Kick-off memo: lever cookie press

Home bakers want rows of equal cookies without a piping bag. We will make a hand-held lever cookie press: it pushes soft dough through a patterned disc, one cookie for each press of the lever. One hand steadies the body and the other works the lever. The press stands on a flat, cool baking sheet.

**Volume and cost**
- 200,000 a year.
- Works cost of 6 euros at most, with one disc. Further discs and their case are a separate project.

**Use**
- Each press gives the same portion, between 5 and 8 mL.
- A filling holds at least 200 mL, and the cook can see how much is left.
- At least 6 mm of room under the disc for the cookie.
- Discs change and the press refills without tools.
- The press must not slide on the sheet.

**Loads**
- Stiff dough needs 1.5 bar. At that pressure the hand should push with no more than 65 N at the middle of the handle.
- Dough straight from the fridge can reach 3 bar. The press must survive that and go on working.
- It must also survive 70 N at the very end of the handle.
- Freeing the plunger for a refill should take one finger and no more than 15 N.

**Size and mass**
- Up to 280 mm high with the plunger down, to stand on a cupboard shelf.
- Up to 165 mm long over the handle, at rest.
- The body that the hand holds is up to 80 mm across.
- Up to 350 g empty.

**Cleaning and safety**
- Whatever holds the dough or the disc goes in the dishwasher. The rest is washed by hand.
- Everything that touches dough meets the food-contact rules.

Processes and suppliers are open.

---

**What the dough asks**

1. *Bore of 46 mm.* Its area is 16.6 cm², so 1.5 bar puts 249 N on the piston and 3 bar 499 N. I design for 250 N in work and 500 N as overload; the lever can put 600 N on the teeth (decision 6).
   - A 40 mm bore needs 200 mL / 12.6 cm² = 159 mm of travel. This press has 124 mm and stands 263 mm high, so it would grow to 298 mm, over the limit.
   - A 50 mm bore puts about 295 N on the piston in work. The hand would need (295 + 30) / 5.1 = 64 N before friction and 67 to 73 N with it, over the limit.
   - A 60 mm bore has 28.3 cm² and puts 848 N on the plunger at 3 bar, too much for the teeth in decision 4.

2. *A ratchet.* A lever tied straight to the piston would need about 124 × 5 = 620 mm of hand travel. A turned screw has the force, but the cook must judge each portion. A toothed rod fed one tooth a press measures it: 3.5 mm × 16.5 cm² = 5.8 mL. The lever goes on top, where the push also presses the foot onto the sheet. It falls 34 to 47 mm outside the foot, so the steadying hand must keep the press from tipping.

**One tooth, never two**

3. *Stroke.* The lever turns 20° and drives a carriage down 5.7 mm. The drive pawl runs idle for 1.2 mm, feeds 3.5 mm and overshoots by 1 mm. A second tooth would need 8.2 mm. A holding pawl on the head's floor keeps the rod from rising. After 35 portions the drive pawl meets a long gap in the teeth. Further presses only dip the piston by about 0.9 mm, and it rests 1.2 mm above the disc.

4. *Rod.* A solid 8 × 8 mm toothed steel bar weighs about 110 g and would bring the press to some 417 g. A channel folded from 1 mm stainless 304 strip weighs about 35 g and needs no milling, which serves the cost aim. Each pawl catches 1.2 mm of two 1 mm flanges, 2.4 mm² in all. That is 104 MPa at 250 N, 208 MPa at 500 N and 250 MPa at the lever's 600 N, near the yield of soft 304. The 60 mm bore would make it 353 MPa.

5. *Two equal latches.* Holding and drive units share one pawl, one spring and one housing; the upper set is turned over. This saves a mould and a stamping die, again for cost. The pawls are stainless 420 at 52 HRC, and their housings acetal, on which they slide.

**Hand force against overload**

6. *Lever.* Two lobes beside the rod press 14.5 to 17.9 mm from the pivot. The middle of the pad is 78 mm out and swings to 92 mm, which gives 5.4:1 at the start and 5.1:1 at the end. With about 30 N of return spring, the hand needs (250 + 30) / 5.1 = 55 N before friction. A handle stretched to the length limit would lower that, but 70 N at its end would then put 70 × 140 / 14.5 = 676 N on the teeth. At 124 mm it is 599 N. I keep the shorter handle, in glass-filled nylon.

7. *Cap and pivot.* At overload the lever pulls its pivot up with 600 − 70 = 530 N. Two 3.7 mm lugs of the PC-ABS cap hold the 4 mm pin at 530 / (2 × 4 × 3.7) = 18 MPa with the pin centred. Four screws beside the lugs tie the cap to the upper housing's deck, and four more close the head. The neck round the lugs keeps the pin in.

**Filling, sealing and refilling**

8. *Barrel.* Clear SAN shows the dough. Both ends carry the same thread, so it fits either way up. Between them it narrows to the width of its necks, which keeps the wall at 3.6 mm, and a low collar covers each joint. At 3 bar that wall has 0.3 × 23 / 3.6 = 1.9 MPa. Half a degree of draft would open the bore by 2.5 mm, which no piston follows. I allow 0.3 mm on the diameter and give the PP piston a lip under 1 mm thick.

9. *Ring and disc.* The PP ring holds the disc 7 mm above the sheet, and the barrel's end clamps it. A portion 7 mm high covers 5.8 mL / 7 mm = 830 mm², about 32 mm across, inside the 47 mm opening. A TPE foot grips the sheet.

10. *Release.* A button opposite the handle pushes both pawls 2.6 mm, clear of the teeth. A geared release would ease it under pressure, but adds pieces. It would also let the plunger leap up at a light touch, with 250 N behind it. I keep the direct one, so the instructions must have the cook unscrew the head before pressing the button. The first turn lifts the piston 4 mm, more than a portion's 3.5 mm; whether that slackens dough with air in it must be tried.

**Making 200,000 a year**

- *Ring, lower housing (PP):* injection moulded, thread cores unscrewed; keys or gussets stop the piece from turning.
- *Barrel (SAN):* split cavity for the threads and waist, long polished core for the bore.
- *Upper housing (PC-ABS):* two side slides for the waist.
- *Cap (PC-ABS), lever (PA6-GF30):* side pins for the cross holes.
- *Carriage and pawl housings (acetal), button (ABS):* straight pull.
- *Knob (ABS):* one side pin for its screw's seat.
- *Foot, grip, pad (TPE):* moulded onto their bases.
- *Piston (PP):* moulded round the rod's foot and through two holes in it, which leaves no joint for dough.
- *Rod:* pierced, notched and folded in a progressive die, then polished.
- *Pawls:* pierced, bent, hardened and tumbled.
- *Disc (stainless 301):* compound die, tumbled.
- *Springs:* coiled from stainless wire.
- *Bought:* 4 × 32 dowel, 3 × 26 knurled pin, five 2.9 × 9.5 and eight 3.5 × 19 thread-forming screws, all stainless.

**Order of assembly**

1. Lay a greased pawl and its spring in each pawl housing. Screw one housing to the lower housing's floor and the other under the carriage.
2. Stack the return spring and carriage on the floor unit and lay in the button.
3. Put the lever through the cap, push in both pins and screw the cap to the upper housing from below.
4. Lower this onto the stack and drive four screws from below.
5. Hold the button in, feed the rod up through the head, then fit the knob and its screw.
6. Lay the disc in the ring, screw in the barrel and screw on the head.

**Check against the memo**

The model that follows still lacks the stiffer holding unit, which must be in before tooling.

- Portion 5 to 8 mL: met, 5.8 mL, one tooth each time.
- Filling of 200 mL: met, about 202 mL, seen through the clear barrel.
- Room under the disc, 6 mm: met, 7 mm.
- Tool-free disc change and refill: met, by screw threads.
- No sliding: to be tested.
- Hand force of 65 N: not shown yet. It is about 55 N without friction, and I expect 3 to 9 N of friction, so 58 to 64 N in all. That leaves 1 N, so the friction must be measured before the bore is settled.
- Release at 15 N: met with the dough relaxed, at about 5 to 7 N. Missed while dough pushes back: with 250 N on the holding pawl it may take 83 N, until the pressure bleeds off through the disc. See decision 10. This stays open: the memo's author must say whether unscrewing the head first will do. If not, the release needs a device that relieves the pawl before it slides.
- 3 bar: missed by estimate if air is trapped, otherwise to be tested. The barrel has ample margin, 1.9 MPa against about 70 MPa for SAN, but the rod's teeth will bed in slightly. If trapped air puts all 500 N on the holding pawl, its housing is estimated at 55 MPa. The 50 mm bore would make that 589 N and 65 MPa, about acetal's yield, which it can bear only briefly. Above some 440 N the drive pawl may not drop in until the pressure eases. The holding unit and its floor must be stiffened until it drops in at 500 N; how far each of them gives at that load, and how much thicker each must be, has to be worked out.
- 70 N at the handle's end: to be tested. I estimate a peak of 69 MPa behind the lever's root; damp nylon bears about 110 MPa. The rod's teeth take 250 MPa, above the 205 to 230 MPa guaranteed for soft 304, so the strip must be ordered in a harder temper.
- Height 280 mm: met, 263 mm.
- Length 165 mm: met, 149 mm at rest, button included. The pressed handle swings out to about 159 mm.
- Body 80 mm: met, 70 mm.
- Mass 350 g: about 342 g as drawn, which leaves 8 g. The stiffer holding unit will use some of that, so its mass must be worked out before this counts as met.
- Dishwasher and food contact: materials chosen for both; to be tested. The piston comes out for washing once the knob's screw is undone.
- Cost of 6 euros: not costed. The folded rod and the shared latch pieces serve it, but pieces, tools and assembly must be priced at 200,000 a year before release.

design.py (build123d, millimetres) builds the pieces and their assembly, and ends with product, the parts list, where each made piece names the folder of its shop programs. Its other words: bodies: what moves as one, the first standing still; joins: how the copies of a body hold; joints: a tree, each at 0 in the pose drawn; holds_by: the pair that keeps a setting, or hand, or load; stops: copies that meet at the end of a range; followers: pushed along until they touch; springs: their two ends; order: each copy with the way it comes from, and how far; show: about six seconds of the product at work; comes_out: pulls right out; yearly: how many are made in a year; spec: the ratings, loads, sizes and flows of such a product; lead: screwed in along its way.

FILE: design.py
"""Lever cookie press: each stroke of the lever ratchets the piston down one tooth."""
from functools import cache
from math import cos, radians, sin, tan

from build123d import *


# Heights above the baking sheet
FOOT_H, RING_TOP, HEAD_Z, SEAM_Z, WAIST_Z, CAP_Z, KNOB_Z = 1, 23, 138.5, 166, 193.5, 205.5, 231.5
DISC_Z, NECK_L = 7, 15  # ring and head each take this length of the barrel
WALL, DRAFT, PLAY, LEAD_IN = 2.5, 0.75, 0.2, 0.4  # of the mouldings
FLOOR_Z = HEAD_Z + NECK_L
FLOOR_TOP = FLOOR_Z + WALL

# Barrel: both ends are alike, so it fits either way up
BARREL_R, BORE_R, SHOULDER_GAP, COLLAR_H = 28.6, 23, 0.5, 2  # a collar covers each joint; between them the barrel is as slim as its necks
BORE_TAPER = 0.15  # on the radius: more than the bore shrinks, and no more than the piston allows
NECK_R, THREAD_PITCH, THREAD_DEPTH, CREST_W, FLANK, TURNS, RUN_OUT = 26.6, 4, 0.9, 1.2, 30, 1.75, 20
THREAD_MID, THREAD_STEP = 8.4, 1.6  # from the barrel's end, which leaves a plain pilot, and on to the nut's ridge
NUT_R = NECK_R + THREAD_DEPTH + PLAY

# Ring, foot and disc
RING_R, RING_FLARE = 33.8, [(33.7, 2), (31.7, 8), (29.9, 15.5), (29, RING_TOP)]
LEDGE_R, FOOT_KEY = 23.5, [(30.8, 2.8), (32, 2.8), (32.2, FOOT_H)]  # the rebate that the foot fills
KEYS, KEY_W, KEY_H = 12, 1.4, 1.2  # ribs in the rebate
DISC_D, DISC_T, PETALS = 53, 1, 6
PETAL = [(4, -0.9, 0.8), (18, -4.5, 3.3), (18, 4.5, 3.3), (4, 0.9, 0.8)]  # corners with their radii
BARREL_Z = DISC_Z + DISC_T

# Head: outlines as (radius, height above the piece's own seam)
LOWER_H, NECK_H, GRIP_H = SEAM_Z - HEAD_Z, CAP_Z - SEAM_Z, WAIST_Z - SEAM_Z
LOWER_OUT = [(29, 0), (29.2, 6), (30.3, 13.5), (32.3, 18.5), (34.1, 23), (35, LOWER_H)]
GRIP_OUT = [(35, 0), (34.5, 4.5), (33.3, 8.5), (31, 12.5), (27.2, 16.5), (23.6, 20.5), (22.1, 24), (21.7, GRIP_H)]
NECK_OUT = [(21.7, GRIP_H), (21.9, 30.5), (23, 34), (24.4, 37), (25, NECK_H)]
CAP_OUT = [(25, 0), (24.8, 1.8), (24.1, 4), (21.9, 7), (18, 9.4), (11, 11.8), (4, 12.9)]
RIM_R, STEP_R, STEP_H = 32.5, 23.7, 1.2  # the steps that locate the housings and the cap
LOWER_IN = [(29.3, FLOOR_TOP - HEAD_Z), (30.3, 19.5), (31.8, 23.3), (32.3, 25)]
BELL_OUT = [(33.7, 0), (33.2, 4.3), (32.1, 8), (30, 11.7), (26.3, 15.6), (22.5, 19.8), (20.8, 23.8), (20.4, GRIP_H - 0.1)]
BELL_IN = [(31.3, -2), (31, 4), (30, 7.2), (28.2, 10.4), (24.7, 14), (20.7, 18.6), (19, 22), (18.6, 23.5)]
NECK_IN = [(18.8, GRIP_H), (19.6, 31), (21.3, 35), (22.4, 38), (22.6, NECK_H + STEP_H)]
CAP_IN = [(22.6, STEP_H), (22, 3.3), (20.3, 5.3), (17, 7.2), (10.5, 9.6), (4, 10.5)]
GUSSET_L, GUSSET_T, GUSSET_H, GUIDE_H, FLOOR_CROWN = 15, 1.5, 5.5, 6.5, 2.5

# Thread-forming screws as (diameter, length), and their seats
SCREW, BOSS_D, BOSS_H, PILOT_D, PILOT_H, CLEAR_D = (2.9, 9.5), 6.4, 6.5, 2.4, 7.8, 3.2
HOUSING_SCREW, POST_D, POST_PILOT_D, POST_PILOT_H, POST_CLEAR_D, POST_CLEAR_H = (3.5, 19), 7.2, 3, 21, 3.8, 4
SCREW_GRID, TOWER_D, TOWER_H, RECESS_D, RECESS_H = 30, 11, 6, 7, 3.2  # these four close the head, their heads sunk clear of the barrel's end
CAP_GRID, BENCH_H = (10, 28), 1.2  # these four tie the cap to the deck, close to the lever's pivot
TOWER_TOP, DECK_Z = FLOOR_TOP + TOWER_H, SEAM_Z + BELL_IN[-1][1]

# Lever, about its pivot. Rows: x, half width, underside, widest line, top
PIVOT_X, PIVOT_Z, PIVOT_D, PIVOT_L, STROKE = -10.5, 203, 4, 32, 20  # ISO 2338 dowel, captive in the neck
EYE_R, EYE_T, LUG_R = 5.8, 4.4, 4.3  # the lever's eyes and the cap's lugs
LOBE_X, LOBE_Z, LOBE_R, LOBE_LEAD = 14.5, 12.5, 17, 15
STOP_X, STOP_Z, STOP_D, STOP_L = 22, 0.8, 3, 26  # the pin that ends the lever's rise
LEVER_ROWS = [(-10, 10, 3, 7.5, 8.7), (8, 10, 10, 17.7, 20.3), (23, 10.3, 16, 25, 30), (38, 11.5, 23, 31.5, 37.7),
              (53, 13, 29.3, 37.3, 44.3), (68, 14.2, 34.4, 42, 50.1), (83, 14.9, 38.3, 45.8, 54.9), (98, 15, 41.7, 48.7, 58.2),
              (110, 14.4, 44.2, 50.4, 59.5), (118, 11.8, 46.2, 51.1, 58.4), (122, 7.7, 48.1, 51.4, 55.9), (124, 2.5, 50.4, 51.5, 52.9)]
ROOT_W, ROOT_BACK, ROOT_BLEND, CHEEK_T = 19.6, 27, [(27.3, 15.5), (31.7, 21.8), (44, 28.7)], 3
ROD_SLOT, SLOT_EDGE = (0.2, 19, 9.6), 0.5  # from, to, width; the radius of its rim
PAD_PLAN = [(35, 8.3), (58, 10.8), (83, 12.2), (107, 11.8), (117, 8.3), (120.5, 0)]
PAD_PROUD, PAD_CORNER = 0.6, 2.5
PAD_BED, LEVER_WALL, RIB_T = 2.6, 3.5, 1.8
CORING = [(37, 3.8), (121, 5.6)]  # x and half width; it evens the walls and lightens the overhanging handle
THROAT_POCKET, THROAT_GRID = (28.2, 33, 4.6, 2), 7.2  # from, to, width, corner radius; well rounded, as the lever bends most here
NOSE_R, CAP_SLOT_W = 19, 20.6
CAP_SLOT_R, LIP_Z, BEAM_T, SKIRT_R = 22.5, 3, 4, 21.4  # room for the lever's swing, and the frame that carries it

# Ratchet
TRAVEL = LOBE_Z + LOBE_X * sin(radians(STROKE)) - LOBE_Z * cos(radians(STROKE))
IDLE, HOLD_GAP, BUTTON_TRAVEL, TEETH_APART = 1.2, 0.1, 2.6, 7  # a stroke runs idle, feeds one tooth and overshoots by 1
PAWL_T, PAWL_W, PAWL_FRONT, PAWL_BACK, PAWL_LEG, PAWL_BEND = 1, 14, -20.5, 7.5, 8.5, 1.5
WINDOW_FRONT, WINDOW_BACK, WINDOW_W, WINDOW_R = -7, 2.8, 9.4, 0.6
NOTCH_FRONT, NOTCH_BACK, NOTCH_DEPTH = -14.5, -9.5, 1.5  # a nib of the housing stands in each notch, and keeps the pawl in without the rod
HOUSING_W, HOUSING_T, HOUSING_H, HOUSING_BACK, HOOD_FRONT = 18.8, 4, 9.6, 12.5, -15
EAR_R, EAR_ANGLE, EAR_D, EAR_BLEND = 14.6, 76, 10, 4  # set askew, so that the screw heads of the two housings pass each other
SPRING_D, SPRING_WIRE, SPRING_Z, SPRING_SEAT, SPRING_FREE = 5, 0.4, 5.2, -10.7, 14.5
RETURN_D, RETURN_WIRE, RETURN_FREE, SPIGOT_D, WELL_D = 17.2, 1.4, 29, 14, 18  # 27 N at a tooth's tip; a dry pawl needs 14 N to climb it
CARRIAGE_L, CARRIAGE_W, CARRIAGE_T, CARRIAGE_STEP = 18, 19.6, 3.2, 2
CARRIAGE_TOP = PIVOT_Z + LOBE_Z - LOBE_R
DECK_TOP = CARRIAGE_TOP - TRAVEL

# Rod, piston and knob
ROD_W, TOOTH_PITCH, TOOTH_DEPTH, TOOTH_LAND, TOOTH_RAMP = 8, 3.5, 1.7, 0.3, 2.9
ROD_L, ROD_T, ROD_BEND, ROD_HOLE_D, ROD_HOLE_X, LIFT_TEETH = 232.5, 1, 1, 3.1, 1, 35
TONGUE_W, TOOTH_ROOM = 3.5, 0.6  # of the rod's guides
PISTON_RIM, PISTON_H, SOCKET_W = 8, 14, 13.5
PISTON_T, PISTON_HUB, PISTON_HUB_R, LIP_T, LIP_H, KEY_HOLES = 3.5, 5.5, 11, 0.7, 4, (3, 7.7)
END_GAP = 1.2  # under the piston once it has sprung back from the last stroke
KNOB_OUT = [(16.7, 7.2), (19, 8.4), (20.2, 10.4), (18.8, 12.3), (15.5, 13.9), (10, 15.2), (0, 16)]
KNOB_IN = [(16.1, 7.2), (15.8, 9.5), (14, 11.6), (10, 12.7), (0, 13.5)]
FIN_R, FIN_T, FIN_BLEND = 10.6, 2.6, 0.7
KNOB_SCREW = (ROD_HOLE_X, 6.5, 3.8)  # with this screw out, the plunger leaves the head for washing
PISTON_Z, LIFT = BARREL_Z + END_GAP, LIFT_TEETH * TOOTH_PITCH
ROD_Z = PISTON_Z + PISTON_T
DRIVE_Z = FLOOR_TOP + TEETH_APART * TOOTH_PITCH + IDLE + PAWL_T
LOW_TOOTH, TEETH = FLOOR_TOP - HOLD_GAP - LIFT - ROD_Z, LIFT_TEETH + TEETH_APART
SPRING_L, RETURN_L = SPRING_SEAT - PAWL_FRONT - PAWL_T, DRIVE_Z - FLOOR_TOP - 2 * HOUSING_T

# Release button
BUTTON_D, BUTTON_FACE, BUTTON_WALL, BUTTON_EDGE = 18.4, [(32.4, -10), (35.2, 0), (33, 10)], 2, 0.4
FLANGE_W, FLANGE_UP, CRADLE_X = 20, 13, PAWL_FRONT - WALL


def up(z):
    return Plane.XY.offset(z)


def down(z):
    return Plane((0, 0, z), (1, 0, 0), (0, 0, -1))


def between(x0, x1, width, radius=0, mode=Mode.ADD):
    """A rectangle from x0 to x1, centred on y = 0, in the open sketch."""
    with Locations(((x0 + x1) / 2, 0)):
        if radius:
            RectangleRounded(x1 - x0, width, radius, mode=mode)
        else:
            Rectangle(x1 - x0, width, mode=mode)


def round_corners(sketch, corners):
    """Fillets those corners of the open sketch that name a radius."""
    for x, y, radius in (corner for corner in corners if isinstance(corner, tuple) and len(corner) == 3):
        fillet(sketch.vertices().sort_by_distance((x, y, 0))[0], radius)


def inside_corners(part, below):
    """The upright inside corners of the open part whose middles lie under that height."""
    return [edge for edge in part.edges() if abs(edge.tangent_at().Z) > 0.9 and edge.center().Z < below and edge.is_interior]


def turned(*outline):
    """A solid about z. The outline lists corners, (r, z) or (r, z, fillet radius); a list among them is a smooth curve."""
    runs = [item if isinstance(item, list) else [item[:2]] for item in outline]
    with BuildPart() as solid:
        with BuildSketch(Plane.XZ) as section:
            with BuildLine():
                for run, following in zip(runs, runs[1:] + runs[:1]):
                    if len(run) > 1:
                        Spline(run)
                    Line(run[-1], following[0])
            make_face()
            round_corners(section, outline)
        revolve(axis=Axis.Z)
    return solid.part


def thread(wall_r, depth, z):
    """A right-hand ridge whose middle is at height z and whose ends run out into the wall; a negative depth points inward."""
    root, crest, rise = wall_r - depth / 3, wall_r + depth, TURNS * THREAD_PITCH / 2
    edge = crest - depth / 18  # the crest is slightly crowned
    half = CREST_W / 2 + abs(edge - root) * tan(radians(FLANK))
    corners = [(root, -half), (edge, -CREST_W / 2, 0.3), (crest, 0), (edge, CREST_W / 2, 0.3), (root, half)]
    with BuildSketch(Plane.XZ) as section:
        Polygon(*[corner[:2] for corner in corners], align=None)
        round_corners(section, corners)
    with BuildPart() as ridge:
        sweep(section.sketch, Edge.make_helix(THREAD_PITCH, rise, wall_r), is_frenet=True)
        with BuildSketch(up(rise)):
            ramp = [(root, 1), (crest + depth, -RUN_OUT), (crest + 2 * depth, 1)]
            Polygon(*[Vector(r, 0).rotate(Axis.Z, 180 * TURNS + angle) for r, angle in ramp], align=None)
        extrude(amount=THREAD_PITCH / 2, both=True, mode=Mode.SUBTRACT)
    return [Pos(0, 0, z) * Rot(angle, 0, 0) * ridge.part for angle in (0, 180)]


def button_notch(z):
    return Solid.make_cylinder(BUTTON_D / 2 + PLAY, 30, Plane((CRADLE_X + 1, 0, z), z_dir=(-1, 0, 0)))


def rod_guide(z, height):
    """The way through a guide, entered from below. The rod runs on its flanks, and on its web, which a tongue holds from inside; the teeth run free."""
    half = ROD_W / 2
    with BuildSketch() as outline:
        between(-half - PLAY, half, ROD_W + 2 * PLAY + 0.1)
        between(half - TOOTH_DEPTH - PLAY, half + TOOTH_ROOM, ROD_W + 2 * TOOTH_ROOM)
        between(ROD_T - half + PLAY, ROD_W, TONGUE_W, mode=Mode.SUBTRACT)
    with BuildPart() as way:
        add(Solid.extrude_taper((down(z + height) * outline.sketch).face(), (0, 0, -height), -DRAFT))
        with BuildSketch(up(z)):
            between(-half - PLAY - 2 * LEAD_IN, half - TOOTH_DEPTH + 0.8, ROD_W + 2 * TOOTH_ROOM + 0.6)
            between(ROD_T - half + PLAY + 2 * LEAD_IN, ROD_W, TONGUE_W - 0.6, mode=Mode.SUBTRACT)
        extrude(amount=1.2, taper=30)
    return way.part


def ear_bosses(plane):
    """Two bosses locate a pawl housing and take its screws."""
    with BuildPart() as bosses:
        with BuildSketch(plane), PolarLocations(EAR_R, 2, EAR_ANGLE):
            Circle(BOSS_D / 2)
        extrude(amount=BOSS_H, taper=DRAFT)
    return bosses.part


def ear_pilots(plane):
    with BuildPart() as pilots:
        with BuildSketch(plane.offset(BOSS_H - PILOT_H)), PolarLocations(EAR_R, 2, EAR_ANGLE):
            Circle(PILOT_D / 2 - 0.1)
        extrude(amount=PILOT_H, taper=-DRAFT)
    return pilots.part


def post_pilots(z, grid, length):
    """Stepped holes for four housing screws, entered from below."""
    with BuildPart() as pilots:
        for d, depth in ((POST_PILOT_D, length), (POST_CLEAR_D, POST_CLEAR_H)):
            with BuildSketch(up(z)), GridLocations(*grid, 2, 2):
                Circle(d / 2)
            extrude(amount=depth, taper=DRAFT)
    return pilots.part


def knob_screw_seat():
    """A spot face and a blind pilot hole, entered from +y."""
    with BuildPart() as seat:
        with BuildSketch(Plane(KNOB_SCREW, z_dir=(0, 1, 0))):
            Circle(SCREW[0])
        extrude(amount=40)
        with BuildSketch(Plane(KNOB_SCREW, z_dir=(0, -1, 0))):
            Circle(PILOT_D / 2 - 0.05)
        extrude(amount=SCREW[1] + 0.5)
    return seat.part


def foot_keys():
    """They keep the ring from turning while its thread's core is unscrewed, and then key the foot."""
    radius, z = FOOT_KEY[1]
    with BuildPart() as keys:
        with BuildSketch(down(z)), PolarLocations(radius, KEYS, 15):
            Rectangle(0.8, KEY_W)
        extrude(amount=KEY_H, taper=DRAFT)
    return keys.part


@cache
def make_ring():
    seat_r, under = DISC_D / 2 + 0.3, DISC_Z - WALL
    with BuildPart() as ring:
        add(turned((RING_R, FOOT_H), RING_FLARE, (NUT_R + 0.1, RING_TOP), (NUT_R - 0.1, BARREL_Z + 2), (seat_r + 0.1, BARREL_Z + 1), (seat_r, DISC_Z),
                   (LEDGE_R, DISC_Z), (LEDGE_R, under, 0.5), (FOOT_KEY[0][0] - 0.4, under, 1), *FOOT_KEY))
        add(foot_keys())
        add(thread(NUT_R, -THREAD_DEPTH, BARREL_Z + THREAD_MID + THREAD_STEP))
    return ring.part


def make_foot():
    with BuildPart() as foot:
        add(turned(*FOOT_KEY, (RING_R, FOOT_H), (RING_R - 0.1, 0, 0.3), (FOOT_KEY[0][0] + PLAY, 0)))
        add(foot_keys(), mode=Mode.SUBTRACT)
    return foot.part


def make_disc():
    """A six-petal flower, one of the set."""
    with BuildSketch() as petal:
        Polygon(*[corner[:2] for corner in PETAL], align=None)
        round_corners(petal, PETAL)
    with BuildPart() as disc:
        with BuildSketch():
            Circle(DISC_D / 2)
            with PolarLocations(0, PETALS):
                add(petal.sketch, mode=Mode.SUBTRACT)
        extrude(amount=DISC_T)
    return disc.part


def make_barrel():
    """The piston runs in the bore, which therefore has only a trace of draft."""
    length, shoulder = FLOOR_Z - BARREL_Z, NECK_L + SHOULDER_GAP

    def end(bore):
        return [(bore, 1), (bore + LEAD_IN, 0), (NECK_R - 0.3, 0), (NECK_R, 0.6), (NECK_R, shoulder - 0.2, 0.8), (BARREL_R, shoulder),
                (BARREL_R, shoulder + COLLAR_H, 1), (NECK_R, shoulder + 3 * COLLAR_H, 4)]
    with BuildPart() as barrel:
        add(turned(*end(BORE_R - BORE_TAPER), *[(r, length - z, *radius) for r, z, *radius in end(BORE_R)[::-1]]))
        for z in (THREAD_MID, length - THREAD_MID):
            add(thread(NECK_R, THREAD_DEPTH, z))
    return barrel.part


def make_lower_housing():
    """Its floor roofs the barrel: a smooth cone, thickest at the rod's guide."""
    floor, top, guide = NECK_L, FLOOR_TOP - HEAD_Z, PISTON_Z + PISTON_H + LIFT - HEAD_Z
    with BuildPart() as room:
        add(turned((0, top), LOWER_IN, (RIM_R, LOWER_H), (0, LOWER_H)))
        with BuildSketch(up(top)):  # cradle for the button
            between(CRADLE_X - 2, CRADLE_X, 60)
        extrude(amount=LOWER_H, taper=DRAFT, mode=Mode.SUBTRACT)
        with BuildSketch(up(top)), PolarLocations(NECK_R + 0.5, 7, -135, 270, endpoint=True):  # gussets tie floor and screw towers to the wall
            Rectangle(GUSSET_L, GUSSET_T)
        extrude(amount=GUSSET_H, taper=DRAFT, mode=Mode.SUBTRACT)
    with BuildPart() as housing:
        add(turned(LOWER_OUT, (0, LOWER_H), (0, floor - FLOOR_CROWN), (BORE_R, floor), (NUT_R - 0.1, floor, 0.6), (NUT_R + 0.1, 0)))
        add(room.part, mode=Mode.SUBTRACT)
        add(button_notch(LOWER_H), mode=Mode.SUBTRACT)
        with BuildSketch(up(top)), GridLocations(SCREW_GRID, SCREW_GRID, 2, 2):  # screw towers
            Circle(TOWER_D / 2)
        extrude(amount=TOWER_H, taper=DRAFT)
        with BuildSketch(down(floor + RECESS_H)), GridLocations(SCREW_GRID, SCREW_GRID, 2, 2):
            Circle(RECESS_D / 2)
        extrude(amount=RECESS_H + FLOOR_CROWN, taper=-DRAFT, mode=Mode.SUBTRACT)
        with BuildSketch(down(top + TOWER_H)), GridLocations(SCREW_GRID, SCREW_GRID, 2, 2):
            Circle(POST_CLEAR_D / 2)
        extrude(amount=TOWER_H, taper=-DRAFT, mode=Mode.SUBTRACT)
        with BuildSketch(down(floor)):  # rod guide, which also stops the piston's rise
            RectangleRounded(SOCKET_W + 0.5, SOCKET_W + 0.5, 2)
        extrude(amount=floor - guide, taper=DRAFT)
        add(rod_guide(guide, top - guide), mode=Mode.SUBTRACT)
        add(ear_bosses(up(top)))
        add(ear_pilots(up(top)), mode=Mode.SUBTRACT)
        add(thread(NUT_R, -THREAD_DEPTH, floor - THREAD_MID - THREAD_STEP))
    return housing.part


@cache
def make_upper_housing():
    deck, under, boss, gate = DECK_TOP - SEAM_Z, DECK_Z - SEAM_Z, TOWER_TOP - SEAM_Z, CARRIAGE_L / 2 + PLAY
    with BuildPart() as room:
        add(turned((0, BELL_IN[0][1]), BELL_IN, (0, under)))
        with BuildSketch(down(deck)):  # two ribs guide the carriage and carry the lever's stop
            between(gate, gate + WALL, 60)
            between(-gate - WALL, -gate, 60)
        extrude(amount=GUIDE_H, taper=DRAFT, mode=Mode.SUBTRACT)
        with BuildSketch(down(LOWER_H - WALL)):  # cradle for the button
            between(CRADLE_X - 2.2, CRADLE_X + 0.1, 60)
        extrude(amount=LOWER_H - WALL, taper=DRAFT, mode=Mode.SUBTRACT)
    with BuildPart() as posts:
        with BuildSketch(up(boss)), GridLocations(SCREW_GRID, SCREW_GRID, 2, 2):
            Circle(POST_D / 2)
        extrude(amount=deck - boss, taper=-DRAFT)
        add(turned((0, boss), (RIM_R, boss), *[(r + 0.5, z) for r, z in BELL_IN[1:]], (0, under)), mode=Mode.INTERSECT)
    with BuildPart() as housing:
        add(turned((0, BELL_IN[0][1]), (RIM_R - 0.3, BELL_IN[0][1]), (RIM_R - 0.15, 0), BELL_OUT, NECK_OUT, (STEP_R, NECK_H),
                   (STEP_R, NECK_IN[-1][1]), NECK_IN[::-1], (NECK_IN[0][0] - 0.1, deck), (0, deck)))
        add(room.part, mode=Mode.SUBTRACT)
        add(button_notch(0), mode=Mode.SUBTRACT)
        with BuildSketch():  # the locating tongue ends short of the cradle
            between(-40, CRADLE_X + 1, 70)
        extrude(amount=-WALL, mode=Mode.SUBTRACT)
        add(posts.part)
        with BuildSketch(up(deck)):  # the deck is thicker under the cap's posts
            Circle(NECK_IN[0][0] + 0.8)
            Rectangle(60, CARRIAGE_W + 3 * PLAY, mode=Mode.SUBTRACT)
        extrude(amount=BENCH_H)
        with BuildSketch(up(under)):
            Rectangle(2 * gate, CARRIAGE_W + 2 * PLAY)
            with GridLocations(*CAP_GRID, 2, 2):
                Circle(POST_CLEAR_D / 2 + 0.05)
        extrude(amount=deck + BENCH_H - under, taper=DRAFT, mode=Mode.SUBTRACT)
        add(post_pilots(boss, (SCREW_GRID, SCREW_GRID), POST_PILOT_H), mode=Mode.SUBTRACT)
    return housing.part


def make_grip():
    with BuildPart() as grip:
        add(turned(GRIP_OUT, BELL_OUT[::-1]))
        add(button_notch(0), mode=Mode.SUBTRACT)
    return grip.part

def cap_slot():
    with BuildPart() as slot:
        with BuildSketch(up(-13)) as plan:
            Circle(CAP_SLOT_R + 0.2)
            between(-30, 0, 60, mode=Mode.SUBTRACT)
            Circle(NOSE_R + 0.6)
            Rectangle(60, CAP_SLOT_W + 0.6, mode=Mode.INTERSECT)
            fillet(plan.vertices().filter_by_position(Axis.X, -NOSE_R, PIVOT_X), 1.2)
            fillet(plan.vertices().group_by(Axis.X)[-1], 3)
        extrude(amount=28, taper=DRAFT)
    return slot.part


def cap_notch():
    """The rim is lower behind the lever."""
    with BuildPart() as notch:
        with BuildSketch(up(LIP_Z)):
            between(NOSE_R, 30, CAP_SLOT_W + 0.5)
        extrude(amount=12, taper=-DRAFT)
    return notch.part

def make_cap():
    pin, beam, lug, deck = PIVOT_Z - CAP_Z, STEP_H + 0.3, CAP_SLOT_W + 2 * BEAM_T, DECK_TOP + BENCH_H - CAP_Z
    front, low, stop, seat = (PIVOT_X - LUG_R, pin), (PIVOT_X, pin - LUG_R), PIVOT_X + STOP_X, pin + STOP_Z
    with BuildPart() as collar:  # a frame round the slot; its sides reach down as lugs for the pivot pin and seats for the stop pin
        with BuildSketch(Plane.XZ):
            with BuildLine():
                Polyline(front, (-25, pin), (-25, 15), (25, 15), (25, beam), (stop + LUG_R + 0.2, beam),
                         (stop + LUG_R, seat + 0.3), (stop - LUG_R, seat + 0.3), (-CAP_GRID[0] / 2, low[1]), low)
                RadiusArc(low, front, LUG_R)
            make_face()
            with Locations((stop, seat - PLAY)):
                Circle(STOP_D / 2 + PLAY, mode=Mode.SUBTRACT)
        extrude(amount=lug, both=True)
        with BuildSketch(down(15)):
            Rectangle(60, lug + PLAY)
        extrude(amount=25, taper=DRAFT, mode=Mode.INTERSECT)
        add(turned((SKIRT_R, -10), (SKIRT_R + 0.3, beam), (30, beam), (30, -10)), mode=Mode.SUBTRACT)
        with BuildSketch(up(deck)), GridLocations(*CAP_GRID, 2, 2):  # four posts stand on the deck and take the screws
            Circle(POST_D / 2)
        extrude(amount=15 - deck, taper=-DRAFT)
    with BuildPart() as room:
        add(turned((0, 0), (STEP_R + 0.1, 0), (STEP_R + 0.1, STEP_H), CAP_IN, (0, CAP_IN[-1][1])))
    with BuildPart() as cap:
        add(turned((0, 0), CAP_OUT, (0, CAP_OUT[-1][1])))
        add(room.part - collar.part, mode=Mode.SUBTRACT)
        add(collar.part & Solid.make_box(60, 60, -deck, Plane((-30, -30, deck))))
        add(cap_slot(), mode=Mode.SUBTRACT)
        add(cap_notch(), mode=Mode.SUBTRACT)
        with Locations(Plane.XZ), Locations((PIVOT_X, pin)):
            Cylinder(PIVOT_D / 2 + 0.05, 2 * lug, mode=Mode.SUBTRACT)
        add(post_pilots(deck, CAP_GRID, POST_PILOT_H - BENCH_H), mode=Mode.SUBTRACT)
    return cap.part


@cache
def lever_bar():
    """The lever's arch: flat on top, round underneath, leaning in both ways from its widest line."""
    def section(x, half, under, mid, top):
        crown = [(1, 0), (0.99, 0.8), (0.98, 1.04), (0.95, 1.04)]
        belly = [(1, 0), (0.99, 0.4), (0.8, 0.9), (0.3, 1.17)]
        return Wire([Edge.make_bezier(*[(x, side * half * y, mid + rise * z) for side in (1, -1) for y, z in net[::side]])
                     for net, rise in ((crown, top - mid), (belly, under - mid))])
    return Solid.make_loft([section(*row) for row in LEVER_ROWS])


def rod_slot():
    with BuildPart() as slot:
        with BuildSketch():
            between(ROD_SLOT[0] - 0.2, ROD_SLOT[1] + 0.2, ROD_SLOT[2] + 0.4, 1.5)
        extrude(amount=32, taper=DRAFT)
    return slot.part


@cache
def lever_body():
    """The arch with its flat-sided root, whose underside forms the lobe and then the heel that stops the stroke."""
    toe, heel = (Vector(LOBE_X, LOBE_Z) + Vector(0, -LOBE_R).rotate(Axis.Z, angle) for angle in (-LOBE_LEAD, STROKE))
    low = Vector(0, -EYE_R).rotate(Axis.Z, LOBE_LEAD)
    with BuildPart() as body:
        with BuildSketch(Plane.XZ):
            with BuildLine():
                Polyline(ROOT_BLEND[-1], *[(row[0], row[3]) for row in LEVER_ROWS[3::-1]], (-EYE_R - 0.2, 2), (-EYE_R, 0))
                RadiusArc((-EYE_R, 0), low, -EYE_R)
                Line(low, toe)
                RadiusArc(toe, heel, -LOBE_R)
                Polyline(heel, (ROOT_BACK, heel.Y + (ROOT_BACK - heel.X) * tan(radians(STROKE))), ROOT_BLEND[0])
                Spline(ROOT_BLEND, tangents=[(0.03, 1), (1, 0.5)])
            make_face()
        extrude(amount=ROOT_W, both=True)
        with BuildSketch(down(35)):
            Rectangle(120, ROOT_W + PLAY)
        extrude(amount=45, taper=DRAFT, mode=Mode.INTERSECT)
        back = [e for e in body.edges() if e.center().X > ROOT_BACK - 0.1 and e.center().Z < ROOT_BLEND[1][1] + 3 and abs(e.center().Y) > 1]
        fillet(back, 2)
        add(lever_bar())
        with BuildSketch(up(LEVER_ROWS[0][4] + 5)):  # the nose is round about the rod
            between(-20, 0, 30)
            with Locations((-PIVOT_X, 0)):
                Circle(NOSE_R, mode=Mode.SUBTRACT)
        extrude(amount=-15, mode=Mode.SUBTRACT)
        add(rod_slot(), mode=Mode.SUBTRACT)
        fillet([edge for edge in body.edges(Select.LAST) if edge.bounding_box().min.Z > 1 and abs(edge.center().Y) < ROD_SLOT[2] * 0.6], SLOT_EDGE)
    return body.part


def under_top(depth):
    """All that lies this far and more under the lever's top line."""
    line = [(x, top - depth) for x, _, _, _, top in LEVER_ROWS]
    with BuildPart() as slab:
        with BuildSketch(Plane.XZ):
            with BuildLine():
                Spline(line)
                Polyline(line[-1], (line[-1][0], -20), (line[0][0], -20), line[0])
            make_face()
        extrude(amount=ROOT_W, both=True)
    return slab.part


def coring_plan(wider, longer):
    (x0, y0), (x1, y1) = CORING
    Polygon((x0 - longer, -y0 - wider), (x1 + longer, -y1 - wider), (x1 + longer, y1 + wider), (x0 - longer, y0 + wider), align=None)


@cache
def lever_hollow():
    """A pocket under the root, two in the throat behind it, two grooves under the handle, and the slot through which the rod passes."""
    inner = ROOT_W - 2 * CHEEK_T
    with BuildPart() as grooves:
        with BuildSketch(up(20)) as plan:
            coring_plan(0, 0)
            Rectangle(260, RIB_T - 0.4, mode=Mode.SUBTRACT)
            fillet(plan.vertices(), 1)
        extrude(amount=40, taper=DRAFT)
        add(under_top(PAD_BED + 2), mode=Mode.INTERSECT)
    with BuildPart() as hollow:
        with BuildSketch(up(-10)):
            between(WALL - EYE_R, EYE_R + 3, ROOT_W - 2 * EYE_T, 1)  # the cheeks are thicker at the eyes
            between(EYE_R + 1, ROOT_BACK - WALL, inner + PLAY, 1)
        extrude(amount=50, taper=DRAFT)
        with BuildSketch(down(35)), GridLocations(0, THROAT_GRID, 1, 2):  # the handle's rib runs on between these two, into the root
            between(*THROAT_POCKET)
        extrude(amount=25, taper=-DRAFT)
        add(under_top(LEVER_WALL), mode=Mode.INTERSECT)
        add([rod_slot(), grooves.part])
    return hollow.part


def pad_outline(inset, z):
    (x0, y0), *side, (x1, _) = PAD_PLAN
    edge = [(x0 + inset, y0 - inset), *[(x, y - inset) for x, y in side]]
    points = [(x, y, z) for x, y in [*edge, (x1 - inset, 0), *[(x, -y) for x, y in edge[::-1]]]]
    face = Face(Wire([Edge.make_spline([Vector(p) for p in points]), Edge.make_line(points[-1], points[0])]))
    return face.fillet_2d(PAD_CORNER - inset, face.vertices()).outer_wire()


@cache
def make_pad():
    """A soft skin, keyed by two tongues that fill the lever's flanks."""
    with BuildPart() as tongues:
        add(Solid.make_loft([pad_outline(1.3, 20), pad_outline(0.6, 65)]))
        with BuildSketch(up(20)):
            coring_plan(RIB_T, 5)
        extrude(amount=45, taper=DRAFT, mode=Mode.SUBTRACT)
        add(Pos(0, 0, LEVER_WALL) * lever_bar(), mode=Mode.INTERSECT)
    with BuildPart() as pad:
        extrude(Face(pad_outline(0, 20)), 45, dir=(0, 0, 1))
        add(Pos(0, 0, PAD_PROUD) * lever_bar(), mode=Mode.INTERSECT)
        add(under_top(PAD_BED) - tongues.part, mode=Mode.SUBTRACT)
    return pad.part


def make_lever():
    with BuildPart() as lever:
        add(lever_body())
        add([lever_hollow(), make_pad()], mode=Mode.SUBTRACT)
        with Locations(Plane.XZ):
            Cylinder(PIVOT_D / 2 + 0.1, 2 * ROOT_W, mode=Mode.SUBTRACT)
            with Locations((STOP_X, STOP_Z)):
                Cylinder(STOP_D / 2, 2 * ROOT_W, mode=Mode.SUBTRACT)
    return lever.part


def make_carriage():
    height = CARRIAGE_TOP - DRIVE_Z
    with BuildPart() as carriage:
        with BuildSketch():
            RectangleRounded(CARRIAGE_L, CARRIAGE_W, 1.5)
        extrude(amount=height, taper=DRAFT)
        with BuildSketch(Plane.XZ):  # the top falls away under the lever's eyes
            Polygon((0, height), (-CARRIAGE_L, height), (-CARRIAGE_L, height - 2 * CARRIAGE_STEP), align=None)
        extrude(amount=CARRIAGE_W, both=True, mode=Mode.SUBTRACT)
        chamfer([edge for edge in carriage.edges() if edge.bounding_box().min.Z > height / 2 and abs(edge.center().X) + abs(edge.center().Y) > 1], LEAD_IN)
        with BuildSketch():
            between(HOOD_FRONT, HOUSING_BACK, HOUSING_W, 1)
            SlotCenterToCenter(2 * EAR_R, BOSS_D + 0.6, rotation=-EAR_ANGLE)
        extrude(amount=CARRIAGE_T, taper=DRAFT)
        with BuildSketch(down(height)):
            RectangleRounded(CARRIAGE_L - 2 * WALL + 0.4, CARRIAGE_W - 2 * CHEEK_T - 0.4, 1)
        extrude(amount=height - CARRIAGE_T, taper=DRAFT, mode=Mode.SUBTRACT)
        add(rod_guide(0, CARRIAGE_T), mode=Mode.SUBTRACT)
        add(ear_bosses(down(0)))
        add(ear_pilots(down(0)), mode=Mode.SUBTRACT)
    return carriage.part


def make_pawl_housing():
    """Its open face lies on the floor or, turned over, on the carriage."""
    stop, track, pocket = PAWL_FRONT + BUTTON_TRAVEL, PAWL_W + 2 * PLAY, SPRING_D + 2 * PLAY
    with BuildPart() as housing:
        with BuildSketch():
            between(stop, HOUSING_BACK, HOUSING_W, 0.5)
            between(stop, HOOD_FRONT, track, mode=Mode.SUBTRACT)
        extrude(amount=HOUSING_T, taper=DRAFT)
        with BuildSketch():
            SlotCenterToCenter(2 * EAR_R, EAR_D + 0.4, rotation=EAR_ANGLE)
        extrude(amount=HOUSING_T, taper=DRAFT)
        fillet(inside_corners(housing, HOUSING_T), EAR_BLEND)
        with BuildSketch():  # a collar round the return spring keeps the pawl's track flat when the dough pushes back
            Circle(WELL_D / 2 + WALL)
        extrude(amount=HOUSING_H, taper=DRAFT)
        with BuildSketch(up(HOUSING_T)):  # cups over the bosses, tied to the collar
            SlotCenterToCenter(2 * EAR_R, EAR_D, rotation=EAR_ANGLE)
        extrude(amount=BOSS_H + WALL - HOUSING_T, taper=DRAFT)
        with BuildSketch(up(HOUSING_T)):
            Circle(WELL_D / 2)
        extrude(amount=HOUSING_H - HOUSING_T, taper=-DRAFT, mode=Mode.SUBTRACT)
        with BuildSketch(up(HOUSING_T)):  # spigot for the return spring, hood over the pawl spring
            Circle(SPIGOT_D / 2)
            between(HOOD_FRONT + 0.1, SPRING_SEAT + 1, pocket + 3.8, 0.5)
        extrude(amount=HOUSING_H - HOUSING_T, taper=DRAFT)
        with BuildSketch(), PolarLocations(EAR_R, 2, EAR_ANGLE):
            Circle(BOSS_D / 2 + 0.1)
        extrude(amount=BOSS_H, taper=DRAFT, mode=Mode.SUBTRACT)
        with BuildSketch():  # the pawl's track, with a nib on each side
            between(stop, PAWL_BACK + BUTTON_TRAVEL + 0.6, track)
            between(NOTCH_FRONT + BUTTON_TRAVEL + PLAY, NOTCH_BACK - PLAY, track, mode=Mode.SUBTRACT)
            between(stop, 0, track - 2 * NOTCH_DEPTH)
        extrude(amount=PAWL_T + PLAY, mode=Mode.SUBTRACT)
        with BuildSketch():
            between(stop, SPRING_SEAT + 0.1, pocket + PLAY)
        extrude(amount=SPRING_Z + pocket / 2, taper=DRAFT, mode=Mode.SUBTRACT)
        with BuildSketch():  # the rod passes clear
            RectangleRounded(ROD_W + 2 * TOOTH_ROOM, ROD_W + 2 * TOOTH_ROOM, 1)
            with PolarLocations(EAR_R, 2, EAR_ANGLE):
                Circle(CLEAR_D / 2 + 0.1)
        extrude(amount=HOUSING_H, taper=DRAFT, mode=Mode.SUBTRACT)
    return housing.part


def make_pawl():
    """The back edge of the window catches the teeth; the spring and the button bear on the leg."""
    with BuildPart() as pawl:
        with BuildSketch(Plane.XZ) as side:
            Polygon((PAWL_FRONT, 0), (PAWL_BACK, 0), (PAWL_BACK, PAWL_T), (PAWL_FRONT + PAWL_T, PAWL_T), (PAWL_FRONT + PAWL_T, PAWL_LEG),
                    (PAWL_FRONT, PAWL_LEG), align=None)
            round_corners(side, [(PAWL_FRONT + PAWL_T, PAWL_T, PAWL_BEND), (PAWL_FRONT, 0, PAWL_BEND + PAWL_T)])
        extrude(amount=PAWL_W / 2, both=True)
        fillet(pawl.edges().filter_by(Axis.X).group_by(Axis.Z)[-1], WINDOW_R)
        with BuildSketch():
            between(WINDOW_FRONT, WINDOW_BACK, WINDOW_W, WINDOW_R)
            with GridLocations(0, PAWL_W, 1, 2):
                between(NOTCH_FRONT, NOTCH_BACK, 2 * NOTCH_DEPTH, WINDOW_R)
        extrude(amount=PAWL_T, mode=Mode.SUBTRACT)
    return pawl.part


def coil(outer, wire, length):
    with BuildPart() as spring:
        with BuildSketch():
            Circle(outer / 2)
            Circle(outer / 2 - wire, mode=Mode.SUBTRACT)
        extrude(amount=length)
    return spring.part


def make_pawl_spring():
    return coil(SPRING_D, SPRING_WIRE, SPRING_L)


def make_return_spring():
    return coil(RETURN_D, RETURN_WIRE, RETURN_L)


def button_skin(inset):
    """The button's face carries on the curve of the head."""
    return Pos(inset, 0, 0) * turned((0, BUTTON_FACE[0][1]), BUTTON_FACE, (0, BUTTON_FACE[-1][1]))


def make_button():
    low = FLOOR_TOP + PLAY - SEAM_Z
    inward = Plane((PAWL_FRONT, 0, 0), (0, 0, 1), (-1, 0, 0))
    with BuildPart() as hollow:
        with BuildSketch(inward):
            Circle(BUTTON_D / 2 - BUTTON_WALL)
        extrude(amount=20, taper=DRAFT)
        add(button_skin(BUTTON_WALL), mode=Mode.INTERSECT)
    with BuildPart() as button:
        with BuildSketch(inward.offset(WALL)):
            Circle(BUTTON_D / 2)
        extrude(amount=20, taper=DRAFT)
        add(button_skin(0), mode=Mode.INTERSECT)
        fillet(button.faces().sort_by(Axis.X)[0].outer_wire().edges(), BUTTON_EDGE)
        with BuildSketch(inward):  # the flange keeps the button in and pushes both pawls
            between(low, FLANGE_UP, FLANGE_W, 2)
        extrude(amount=WALL, taper=DRAFT)
        add(hollow.part, mode=Mode.SUBTRACT)
    return button.part


def tooth_line():
    """(depth, height) along a flange's edge. Above the top tooth a long gap lets the drive pawl run idle, and the end is ramped as a lead-in."""
    tops = [LOW_TOOTH + k * TOOTH_PITCH for k in (*range(TEETH), TEETH + 2)]
    points = [(0, 0)]
    for z, following in zip(tops, tops[1:]):
        tip = following - TOOTH_LAND
        points += [(0, z), (TOOTH_DEPTH, z), (TOOTH_DEPTH, tip - TOOTH_RAMP), (0, tip)]
    return [*points, (0, ROD_L - TOOTH_RAMP), (TOOTH_DEPTH, ROD_L)]


ROD_HOLES = [*KEY_HOLES, KNOB_Z + KNOB_SCREW[2] - ROD_Z]


@cache
def make_rod():
    half = ROD_W / 2
    with BuildPart() as rod:
        with BuildSketch():
            between(-half, ROD_W, ROD_W, ROD_BEND + ROD_T)
            between(ROD_T - half, 2 * ROD_W, ROD_W - 2 * ROD_T, ROD_BEND, Mode.SUBTRACT)
        extrude(amount=ROD_L)
        with BuildSketch(Plane.XZ):
            Polygon(*[(half - depth, z) for depth, z in tooth_line()], (ROD_W, ROD_L), (ROD_W, 0), align=None)
        extrude(amount=ROD_W, both=True, mode=Mode.SUBTRACT)
        with Locations(Plane.XZ), Locations(*[(ROD_HOLE_X, z) for z in ROD_HOLES]):
            Cylinder(ROD_HOLE_D / 2, 2 * ROD_W, mode=Mode.SUBTRACT)
    return rod.part


def piston_body():
    """A dished plate with a square hub. A groove in its face leaves a thin lip, which alone touches the bore."""
    lip = BORE_R - BORE_TAPER
    with BuildPart() as body:
        add(turned((0, 0), (lip - 4, 0), (lip - 1.7, LIP_H, 0.4), (lip - LIP_T - 0.4, LIP_H), (lip - LIP_T - 0.2, 0), (lip - 0.3, 0), (lip, LEAD_IN),
                   (lip - 0.3, LIP_H), (lip - 0.4, PISTON_RIM), (lip - 2.3, PISTON_RIM), (lip - 2.6, LIP_H + 2, 1), (lip - 5, PISTON_T, 2),
                   (PISTON_HUB_R, PISTON_HUB), (0, PISTON_HUB)))
        with BuildSketch(up(PISTON_T)):
            RectangleRounded(SOCKET_W + 0.3, SOCKET_W + 0.3, 0.5)
        extrude(amount=PISTON_H - PISTON_T, taper=DRAFT)
        fillet(body.faces().filter_by(Plane.XY).sort_by(Axis.Z)[-3].inner_wires()[0].edges(), 1)
        with BuildSketch(up(PISTON_HUB)):  # the rod's channel stays open, so that it drains and a brush reaches its end
            between(ROD_T - ROD_W / 2, PISTON_HUB_R + 2, ROD_W - 2 * ROD_T, ROD_BEND)
        extrude(amount=PISTON_H, taper=-DRAFT, mode=Mode.SUBTRACT)
    return body.part


def make_piston():
    """Moulded round the rod's foot and through its key holes, so that no crevice is left for dough."""
    with BuildPart() as piston:
        add(piston_body())
        add(Pos(0, 0, PISTON_T) * make_rod(), mode=Mode.SUBTRACT)
    return piston.part


def make_knob():
    depth = ROD_Z + ROD_L - KNOB_Z
    with BuildPart() as knob:
        add(turned(KNOB_OUT, KNOB_IN[::-1]))
        with BuildSketch(down(depth + 0.5)):  # square socket with a fin at each corner
            RectangleRounded(SOCKET_W + 0.3, SOCKET_W + 0.3, 0.5)
        extrude(amount=depth + 0.5, taper=DRAFT)
        for angle in (45, -45):
            with BuildSketch(down(depth + 0.5)):
                RectangleRounded(2 * FIN_R + 0.3, FIN_T + 0.3, 1, rotation=angle)
            extrude(amount=depth + 0.5, taper=DRAFT)
        fillet(inside_corners(knob, KNOB_OUT[0][1] + 1), FIN_BLEND)
        fillet(knob.edges().group_by(Axis.Z)[0], FIN_BLEND)
        with BuildSketch():  # a tongue enters the rod's channel and takes the screw
            Rectangle(ROD_W + 3 * PLAY, ROD_W + 3 * PLAY)
            between(ROD_T - ROD_W / 2 + 2 * PLAY, ROD_W, TONGUE_W, mode=Mode.SUBTRACT)
        extrude(amount=depth, taper=DRAFT, mode=Mode.SUBTRACT)
        add(knob_screw_seat(), mode=Mode.SUBTRACT)
    return knob.part


def dowel(d, length):
    with BuildPart() as pin:
        Cylinder(d / 2, length, align=(Align.CENTER, Align.CENTER, Align.MIN))
        chamfer(pin.edges().filter_by(GeomType.CIRCLE), d / 10)
    return pin.part


def make_pivot_pin():
    return dowel(PIVOT_D, PIVOT_L)


def make_stop_pin():
    return dowel(STOP_D, STOP_L)


def pan_head(d, length):
    """ISO 7049 thread-forming screw."""
    return turned((0, -length), (0.1 * d, -length), (d / 2, 0.8 * d - length), (d / 2, 0), (0.95 * d, 0), (0.95 * d, 0.48 * d), (0.62 * d, 0.83 * d), (0, 0.83 * d))


def make_screw():
    return pan_head(*SCREW)


def make_housing_screw():
    return pan_head(*HOUSING_SCREW)


HOLD, DRIVE = Pos(0, 0, FLOOR_TOP), Pos(0, 0, DRIVE_Z) * Rot(180, 0, 0)
SPRING_AT = Pos(PAWL_FRONT + PAWL_T, 0, SPRING_Z) * Rot(0, 90, 0)

if __name__ == "__main__":
    pawl, pawl_housing, pawl_spring = make_pawl(), make_pawl_housing(), make_pawl_spring()
    screw, housing_screw = make_screw(), make_housing_screw()
    assembly = Compound(children=[
        Location() * make_ring(),  # Ring-1
        Location() * make_foot(),  # Foot-1
        Pos(0, 0, DISC_Z) * make_disc(),  # Disc-1
        Pos(0, 0, BARREL_Z) * make_barrel(),  # Barrel-1
        Pos(0, 0, HEAD_Z) * make_lower_housing(),  # Lower housing-1
        Pos(0, 0, SEAM_Z) * make_upper_housing(),  # Upper housing-1
        Pos(0, 0, SEAM_Z) * make_grip(),  # Grip-1
        Pos(0, 0, SEAM_Z) * make_button(),  # Button-1
        Pos(0, 0, CAP_Z) * make_cap(),  # Cap-1
        Pos(PIVOT_X, 0, PIVOT_Z) * make_lever(),  # Lever-1
        Pos(PIVOT_X, 0, PIVOT_Z) * make_pad(),  # Pad-1
        Pos(PIVOT_X, PIVOT_L / 2, PIVOT_Z) * Rot(90, 0, 0) * make_pivot_pin(),  # Pivot pin-1
        Pos(PIVOT_X + STOP_X, STOP_L / 2, PIVOT_Z + STOP_Z) * Rot(90, 0, 0) * make_stop_pin(),  # Stop pin-1
        Pos(0, 0, DRIVE_Z) * make_carriage(),  # Carriage-1
        *[unit * pawl_housing for unit in (HOLD, DRIVE)],  # Pawl housing
        *[unit * pawl for unit in (HOLD, DRIVE)],  # Pawl
        *[unit * SPRING_AT * pawl_spring for unit in (HOLD, DRIVE)],  # Pawl spring
        Pos(0, 0, FLOOR_TOP + HOUSING_T) * make_return_spring(),  # Return spring-1
        *[unit * Pos(0, 0, BOSS_H + WALL) * at * screw for unit in (HOLD, DRIVE) for at in PolarLocations(EAR_R, 2, EAR_ANGLE)],  # Screw
        *[Pos(0, 0, FLOOR_Z + RECESS_H) * at * Rot(180, 0, 0) * housing_screw for at in GridLocations(SCREW_GRID, SCREW_GRID, 2, 2)],  # Housing screw
        *[Pos(0, 0, DECK_Z) * at * Rot(180, 0, 0) * housing_screw for at in GridLocations(*CAP_GRID, 2, 2)],  # Housing screw
        Pos(0, 0, ROD_Z) * make_rod(),  # Rod-1
        Pos(0, 0, PISTON_Z) * make_piston(),  # Piston-1
        Pos(0, 0, KNOB_Z) * make_knob(),  # Knob-1
        Pos(0, 0, KNOB_Z) * Pos(*KNOB_SCREW) * Rot(-90, 0, 0) * screw,  # Screw-5
    ])


def made(folder, material, finish):
    return {"folder": folder, "material": material, "finish": finish}


def put(*copies, way=(0, 0, 1), travel=40, **more):
    return {"put": list(copies), "from": list(way), "travel": travel, **more}


def pawl_spring_ends(n, housing, pawl, z):
    return {"copy": f"Pawl spring-{n}", "from": [housing, [SPRING_SEAT, 0, z]], "to": [pawl, [PAWL_FRONT + PAWL_T, 0, z]]}


def one_stroke(start):
    """The lever drives the plunger past the next tooth; the dough then pushes it back onto the holding pawl."""
    return [{"move": {"lever": STROKE, "plunger": start + IDLE - TRAVEL}, "seconds": 0.6},
            {"move": {"lever": 0, "plunger": start - TOOTH_PITCH}, "seconds": 0.4}]


X, Y, Z, BELOW = [1, 0, 0], [0, 1, 0], [0, 0, 1], [0, 0, -1]
HEAD_SCREWS, CAP_SCREWS = ([f"Housing screw-{n}" for n in numbers] for numbers in ((1, 2, 3, 4), (5, 6, 7, 8)))
product = {
    "name": "Lever cookie press",
    "yearly": 200000,
    "pieces": {
        "Ring": made("ring", "PP", "white plastic"),  # PP bears the dishwasher
        "Foot": made("foot", "TPE", "black rubber"),
        "Disc": made("disc", "stainless spring steel 301", "stainless steel"),
        "Barrel": made("barrel", "SAN", "clear"),
        "Lower housing": made("lower_housing", "PP", "white plastic"),
        "Upper housing": made("upper_housing", "PC-ABS", "white plastic"),
        "Grip": made("grip", "TPE", "black rubber"),
        "Button": made("button", "ABS", "#a3a39f plastic"),
        "Cap": made("cap", "PC-ABS", "white plastic"),  # it carries the lever's pivot pin
        "Lever": made("lever", "PA6-GF30", "black plastic"),
        "Pad": made("pad", "TPE", "black rubber"),
        "Carriage": made("carriage", "acetal (POM)", "white plastic"),  # so that the lobes do not run nylon on nylon
        "Pawl housing": made("pawl_housing", "acetal (POM)", "white plastic"),  # the pawls slide on it under load
        "Pawl": made("pawl", "stainless steel 420", "stainless steel"),
        "Pawl spring": made("pawl_spring", "stainless steel 304", "stainless steel"),
        "Return spring": made("return_spring", "stainless steel 304", "stainless steel"),
        "Rod": made("rod", "stainless steel 304", "stainless steel"),
        "Piston": made("piston", "PP", "white plastic"),
        "Knob": made("knob", "ABS", "black plastic"),
        "Pivot pin": {"bought": f"ISO2338 {PIVOT_D}x{PIVOT_L}", "material": "stainless steel 304", "finish": "stainless steel"},
        "Stop pin": {"bought": f"knurled pin for plastics {STOP_D}x{STOP_L}", "material": "stainless steel 304", "finish": "stainless steel"},
        "Screw": {"bought": "TAPPING {}x{}".format(*SCREW), "material": "stainless steel 304", "finish": "stainless steel"},
        "Housing screw": {"bought": "TAPPING {}x{}".format(*HOUSING_SCREW), "material": "stainless steel 304", "finish": "stainless steel"},
    },
    "bodies": {
        "base": ["Ring-1", "Foot-1", "Disc-1"],
        "barrel": ["Barrel-1"],
        "head": ["Lower housing-1", "Upper housing-1", "Grip-1", "Cap-1", "Pivot pin-1", "Pawl housing-1", "Return spring-1",
                 "Screw-1", "Screw-2", *HEAD_SCREWS, *CAP_SCREWS],
        "lever": ["Lever-1", "Pad-1", "Stop pin-1"],
        "carriage": ["Carriage-1", "Pawl housing-2", "Screw-3", "Screw-4"],
        "holding pawl": ["Pawl-1", "Pawl spring-1"],
        "drive pawl": ["Pawl-2", "Pawl spring-2"],
        "button": ["Button-1"],
        "plunger": ["Rod-1", "Piston-1", "Knob-1", "Screw-5"],
    },
    # The disc rests in the ring only while that is off; screwed on, the barrel's end clamps it
    "joins": [["Foot-1", "Ring-1", "overmould"], ["Grip-1", "Upper housing-1", "overmould"], ["Pad-1", "Lever-1", "overmould"],
              ["Piston-1", "Rod-1", "overmould"], ["Disc-1", "Ring-1", "rests"], ["Stop pin-1", "Lever-1", "press"]],
    "joints": [
        {"name": "barrel", "type": "screw", "on": "base", "moves": "barrel", "at": [0, 0, RING_TOP], "axis": Z, "pitch": THREAD_PITCH, "range": [0, 1080], "comes_out": True},
        {"name": "head", "type": "screw", "on": "barrel", "moves": "head", "at": [0, 0, HEAD_Z], "axis": Z, "pitch": THREAD_PITCH, "range": [0, 1080], "comes_out": True},
        {"name": "lever", "type": "hinge", "on": "head", "moves": "lever", "at": [PIVOT_X, 0, PIVOT_Z], "axis": Y, "range": [0, STROKE]},
        {"name": "carriage", "type": "slide", "on": "head", "moves": "carriage", "at": [0, 0, DECK_TOP], "axis": BELOW, "range": [0, TRAVEL]},
        {"name": "button", "type": "slide", "on": "head", "moves": "button", "at": [CRADLE_X, 0, SEAM_Z], "axis": X, "range": [0, BUTTON_TRAVEL]},
        {"name": "hold", "type": "slide", "on": "head", "moves": "holding pawl", "at": [0, 0, FLOOR_TOP], "axis": X, "range": [0, BUTTON_TRAVEL]},
        {"name": "drive", "type": "slide", "on": "carriage", "moves": "drive pawl", "at": [0, 0, DRIVE_Z], "axis": X, "range": [0, BUTTON_TRAVEL]},
        # The plunger can be pushed down at any time, but rises only while the button is held
        {"name": "plunger", "type": "slide", "on": "head", "moves": "plunger", "at": [0, 0, FLOOR_Z], "axis": Z, "range": [-END_GAP, LIFT], "holds_by": ["Pawl-1", "Rod-1"]},
    ],
    "stops": [{"joint": "lever", "at": 0, "between": ["Stop pin-1", "Cap-1"]}, {"joint": "lever", "at": STROKE, "between": ["Lever-1", "Upper housing-1"]},
              {"joint": "button", "at": 0, "between": ["Button-1", "Lower housing-1"]}, {"joint": "button", "at": BUTTON_TRAVEL, "between": ["Button-1", "Pawl housing-1"]},
              {"joint": "plunger", "at": -END_GAP, "between": ["Piston-1", "Disc-1"]}, {"joint": "plunger", "at": LIFT, "between": ["Piston-1", "Lower housing-1"]}],
    "followers": [{"joint": "carriage", "between": ["Carriage-1", "Lever-1"], "toward": -1},
                  {"joint": "hold", "between": ["Pawl-1", "Rod-1", "Button-1"], "toward": -1},
                  {"joint": "drive", "between": ["Pawl-2", "Rod-1", "Button-1"], "toward": -1}],
    "springs": [{"copy": "Return spring-1", "from": ["head", [0, 0, FLOOR_TOP + HOUSING_T]], "to": ["carriage", [0, 0, DRIVE_Z - HOUSING_T]]},
                pawl_spring_ends(1, "head", "holding pawl", FLOOR_TOP + SPRING_Z), pawl_spring_ends(2, "carriage", "drive pawl", DRIVE_Z - SPRING_Z)],
    # Each pawl gets a dab of food-grade grease, and a finger keeps it in its housing until that is screwed down
    "order": [
        {"group": "base", "steps": [put("Ring-1"), put("Foot-1", way=BELOW), put("Disc-1")]},
        {"group": "drive unit", "steps": [put("Pawl housing-2"), put("Pawl spring-2"), put("Pawl-2"), put("Carriage-1"), put("Screw-3", "Screw-4", way=BELOW)]},
        {"group": "holding unit", "steps": [put("Pawl housing-1"), put("Pawl spring-1", way=BELOW), put("Pawl-1", way=BELOW)]},
        {"group": "handle", "steps": [put("Lever-1"), put("Pad-1")]},
        {"group": "lid", "steps": [put("Cap-1"), put("@handle"), put("Pivot pin-1", "Stop pin-1", way=Y)]},
        {"group": "top", "steps": [put("Upper housing-1"), put("Grip-1"), put("@lid"), put(*CAP_SCREWS, way=BELOW)]},
        {"group": "plunger", "steps": [put("Rod-1"), put("Piston-1", way=BELOW)]},
        {"group": "head", "steps": [
            put("Lower housing-1"), put("@holding unit"), put("Screw-1", "Screw-2"), put("Return spring-1"), put("@drive unit"), put("Button-1"),
            put("@top", travel=60), put(*HEAD_SCREWS, way=BELOW),
            # The button holds the pawls aside while the rod goes in
            put("@plunger", way=BELOW, travel=120, aside={n: [BUTTON_TRAVEL, 0, 0] for n in ("Pawl-1", "Pawl-2")}),
            put("Knob-1"), put("Screw-5", way=Y)]},
        put("@base"), put("Barrel-1", travel=20, lead=THREAD_PITCH, at=[0, 0, 0]),
        {"put": ["@head"], "path": [[0, 0, 12], [0, 0, 137]], "lead": THREAD_PITCH, "at": [0, 0, 0]},
    ],
    # 250 N on the dough takes about 55 N at the middle of the pad, before friction; 70 N at the lever's tip is 600 N on the rod.
    # Between strokes, air trapped in the dough can keep all 250 N on the holding pawl.
    "spec": {"size": [149, 70, 263], "grams": 342,
             "work": [{"drive": "lever", "by": "hand", "out": "carriage", "travel": TRAVEL, "newtons": 250},
                      {"drive": "button", "by": "finger", "out": "hold", "travel": BUTTON_TRAVEL}],
             "loads": [{"joint": "lever", "newtons": 70}, {"in": "Barrel-1", "bar": 3}, {"on": "Pawl-1", "newtons": 250, "way": Z}]},
    "show": [{"move": {"button": BUTTON_TRAVEL}, "seconds": 0.4}, {"move": {"plunger": 20 * TOOTH_PITCH + HOLD_GAP}, "seconds": 1.2}, {"move": {"button": 0}, "seconds": 0.3},
             *[step for tooth in (20, 19, 18, 17) for step in one_stroke(tooth * TOOTH_PITCH + HOLD_GAP)]],
}
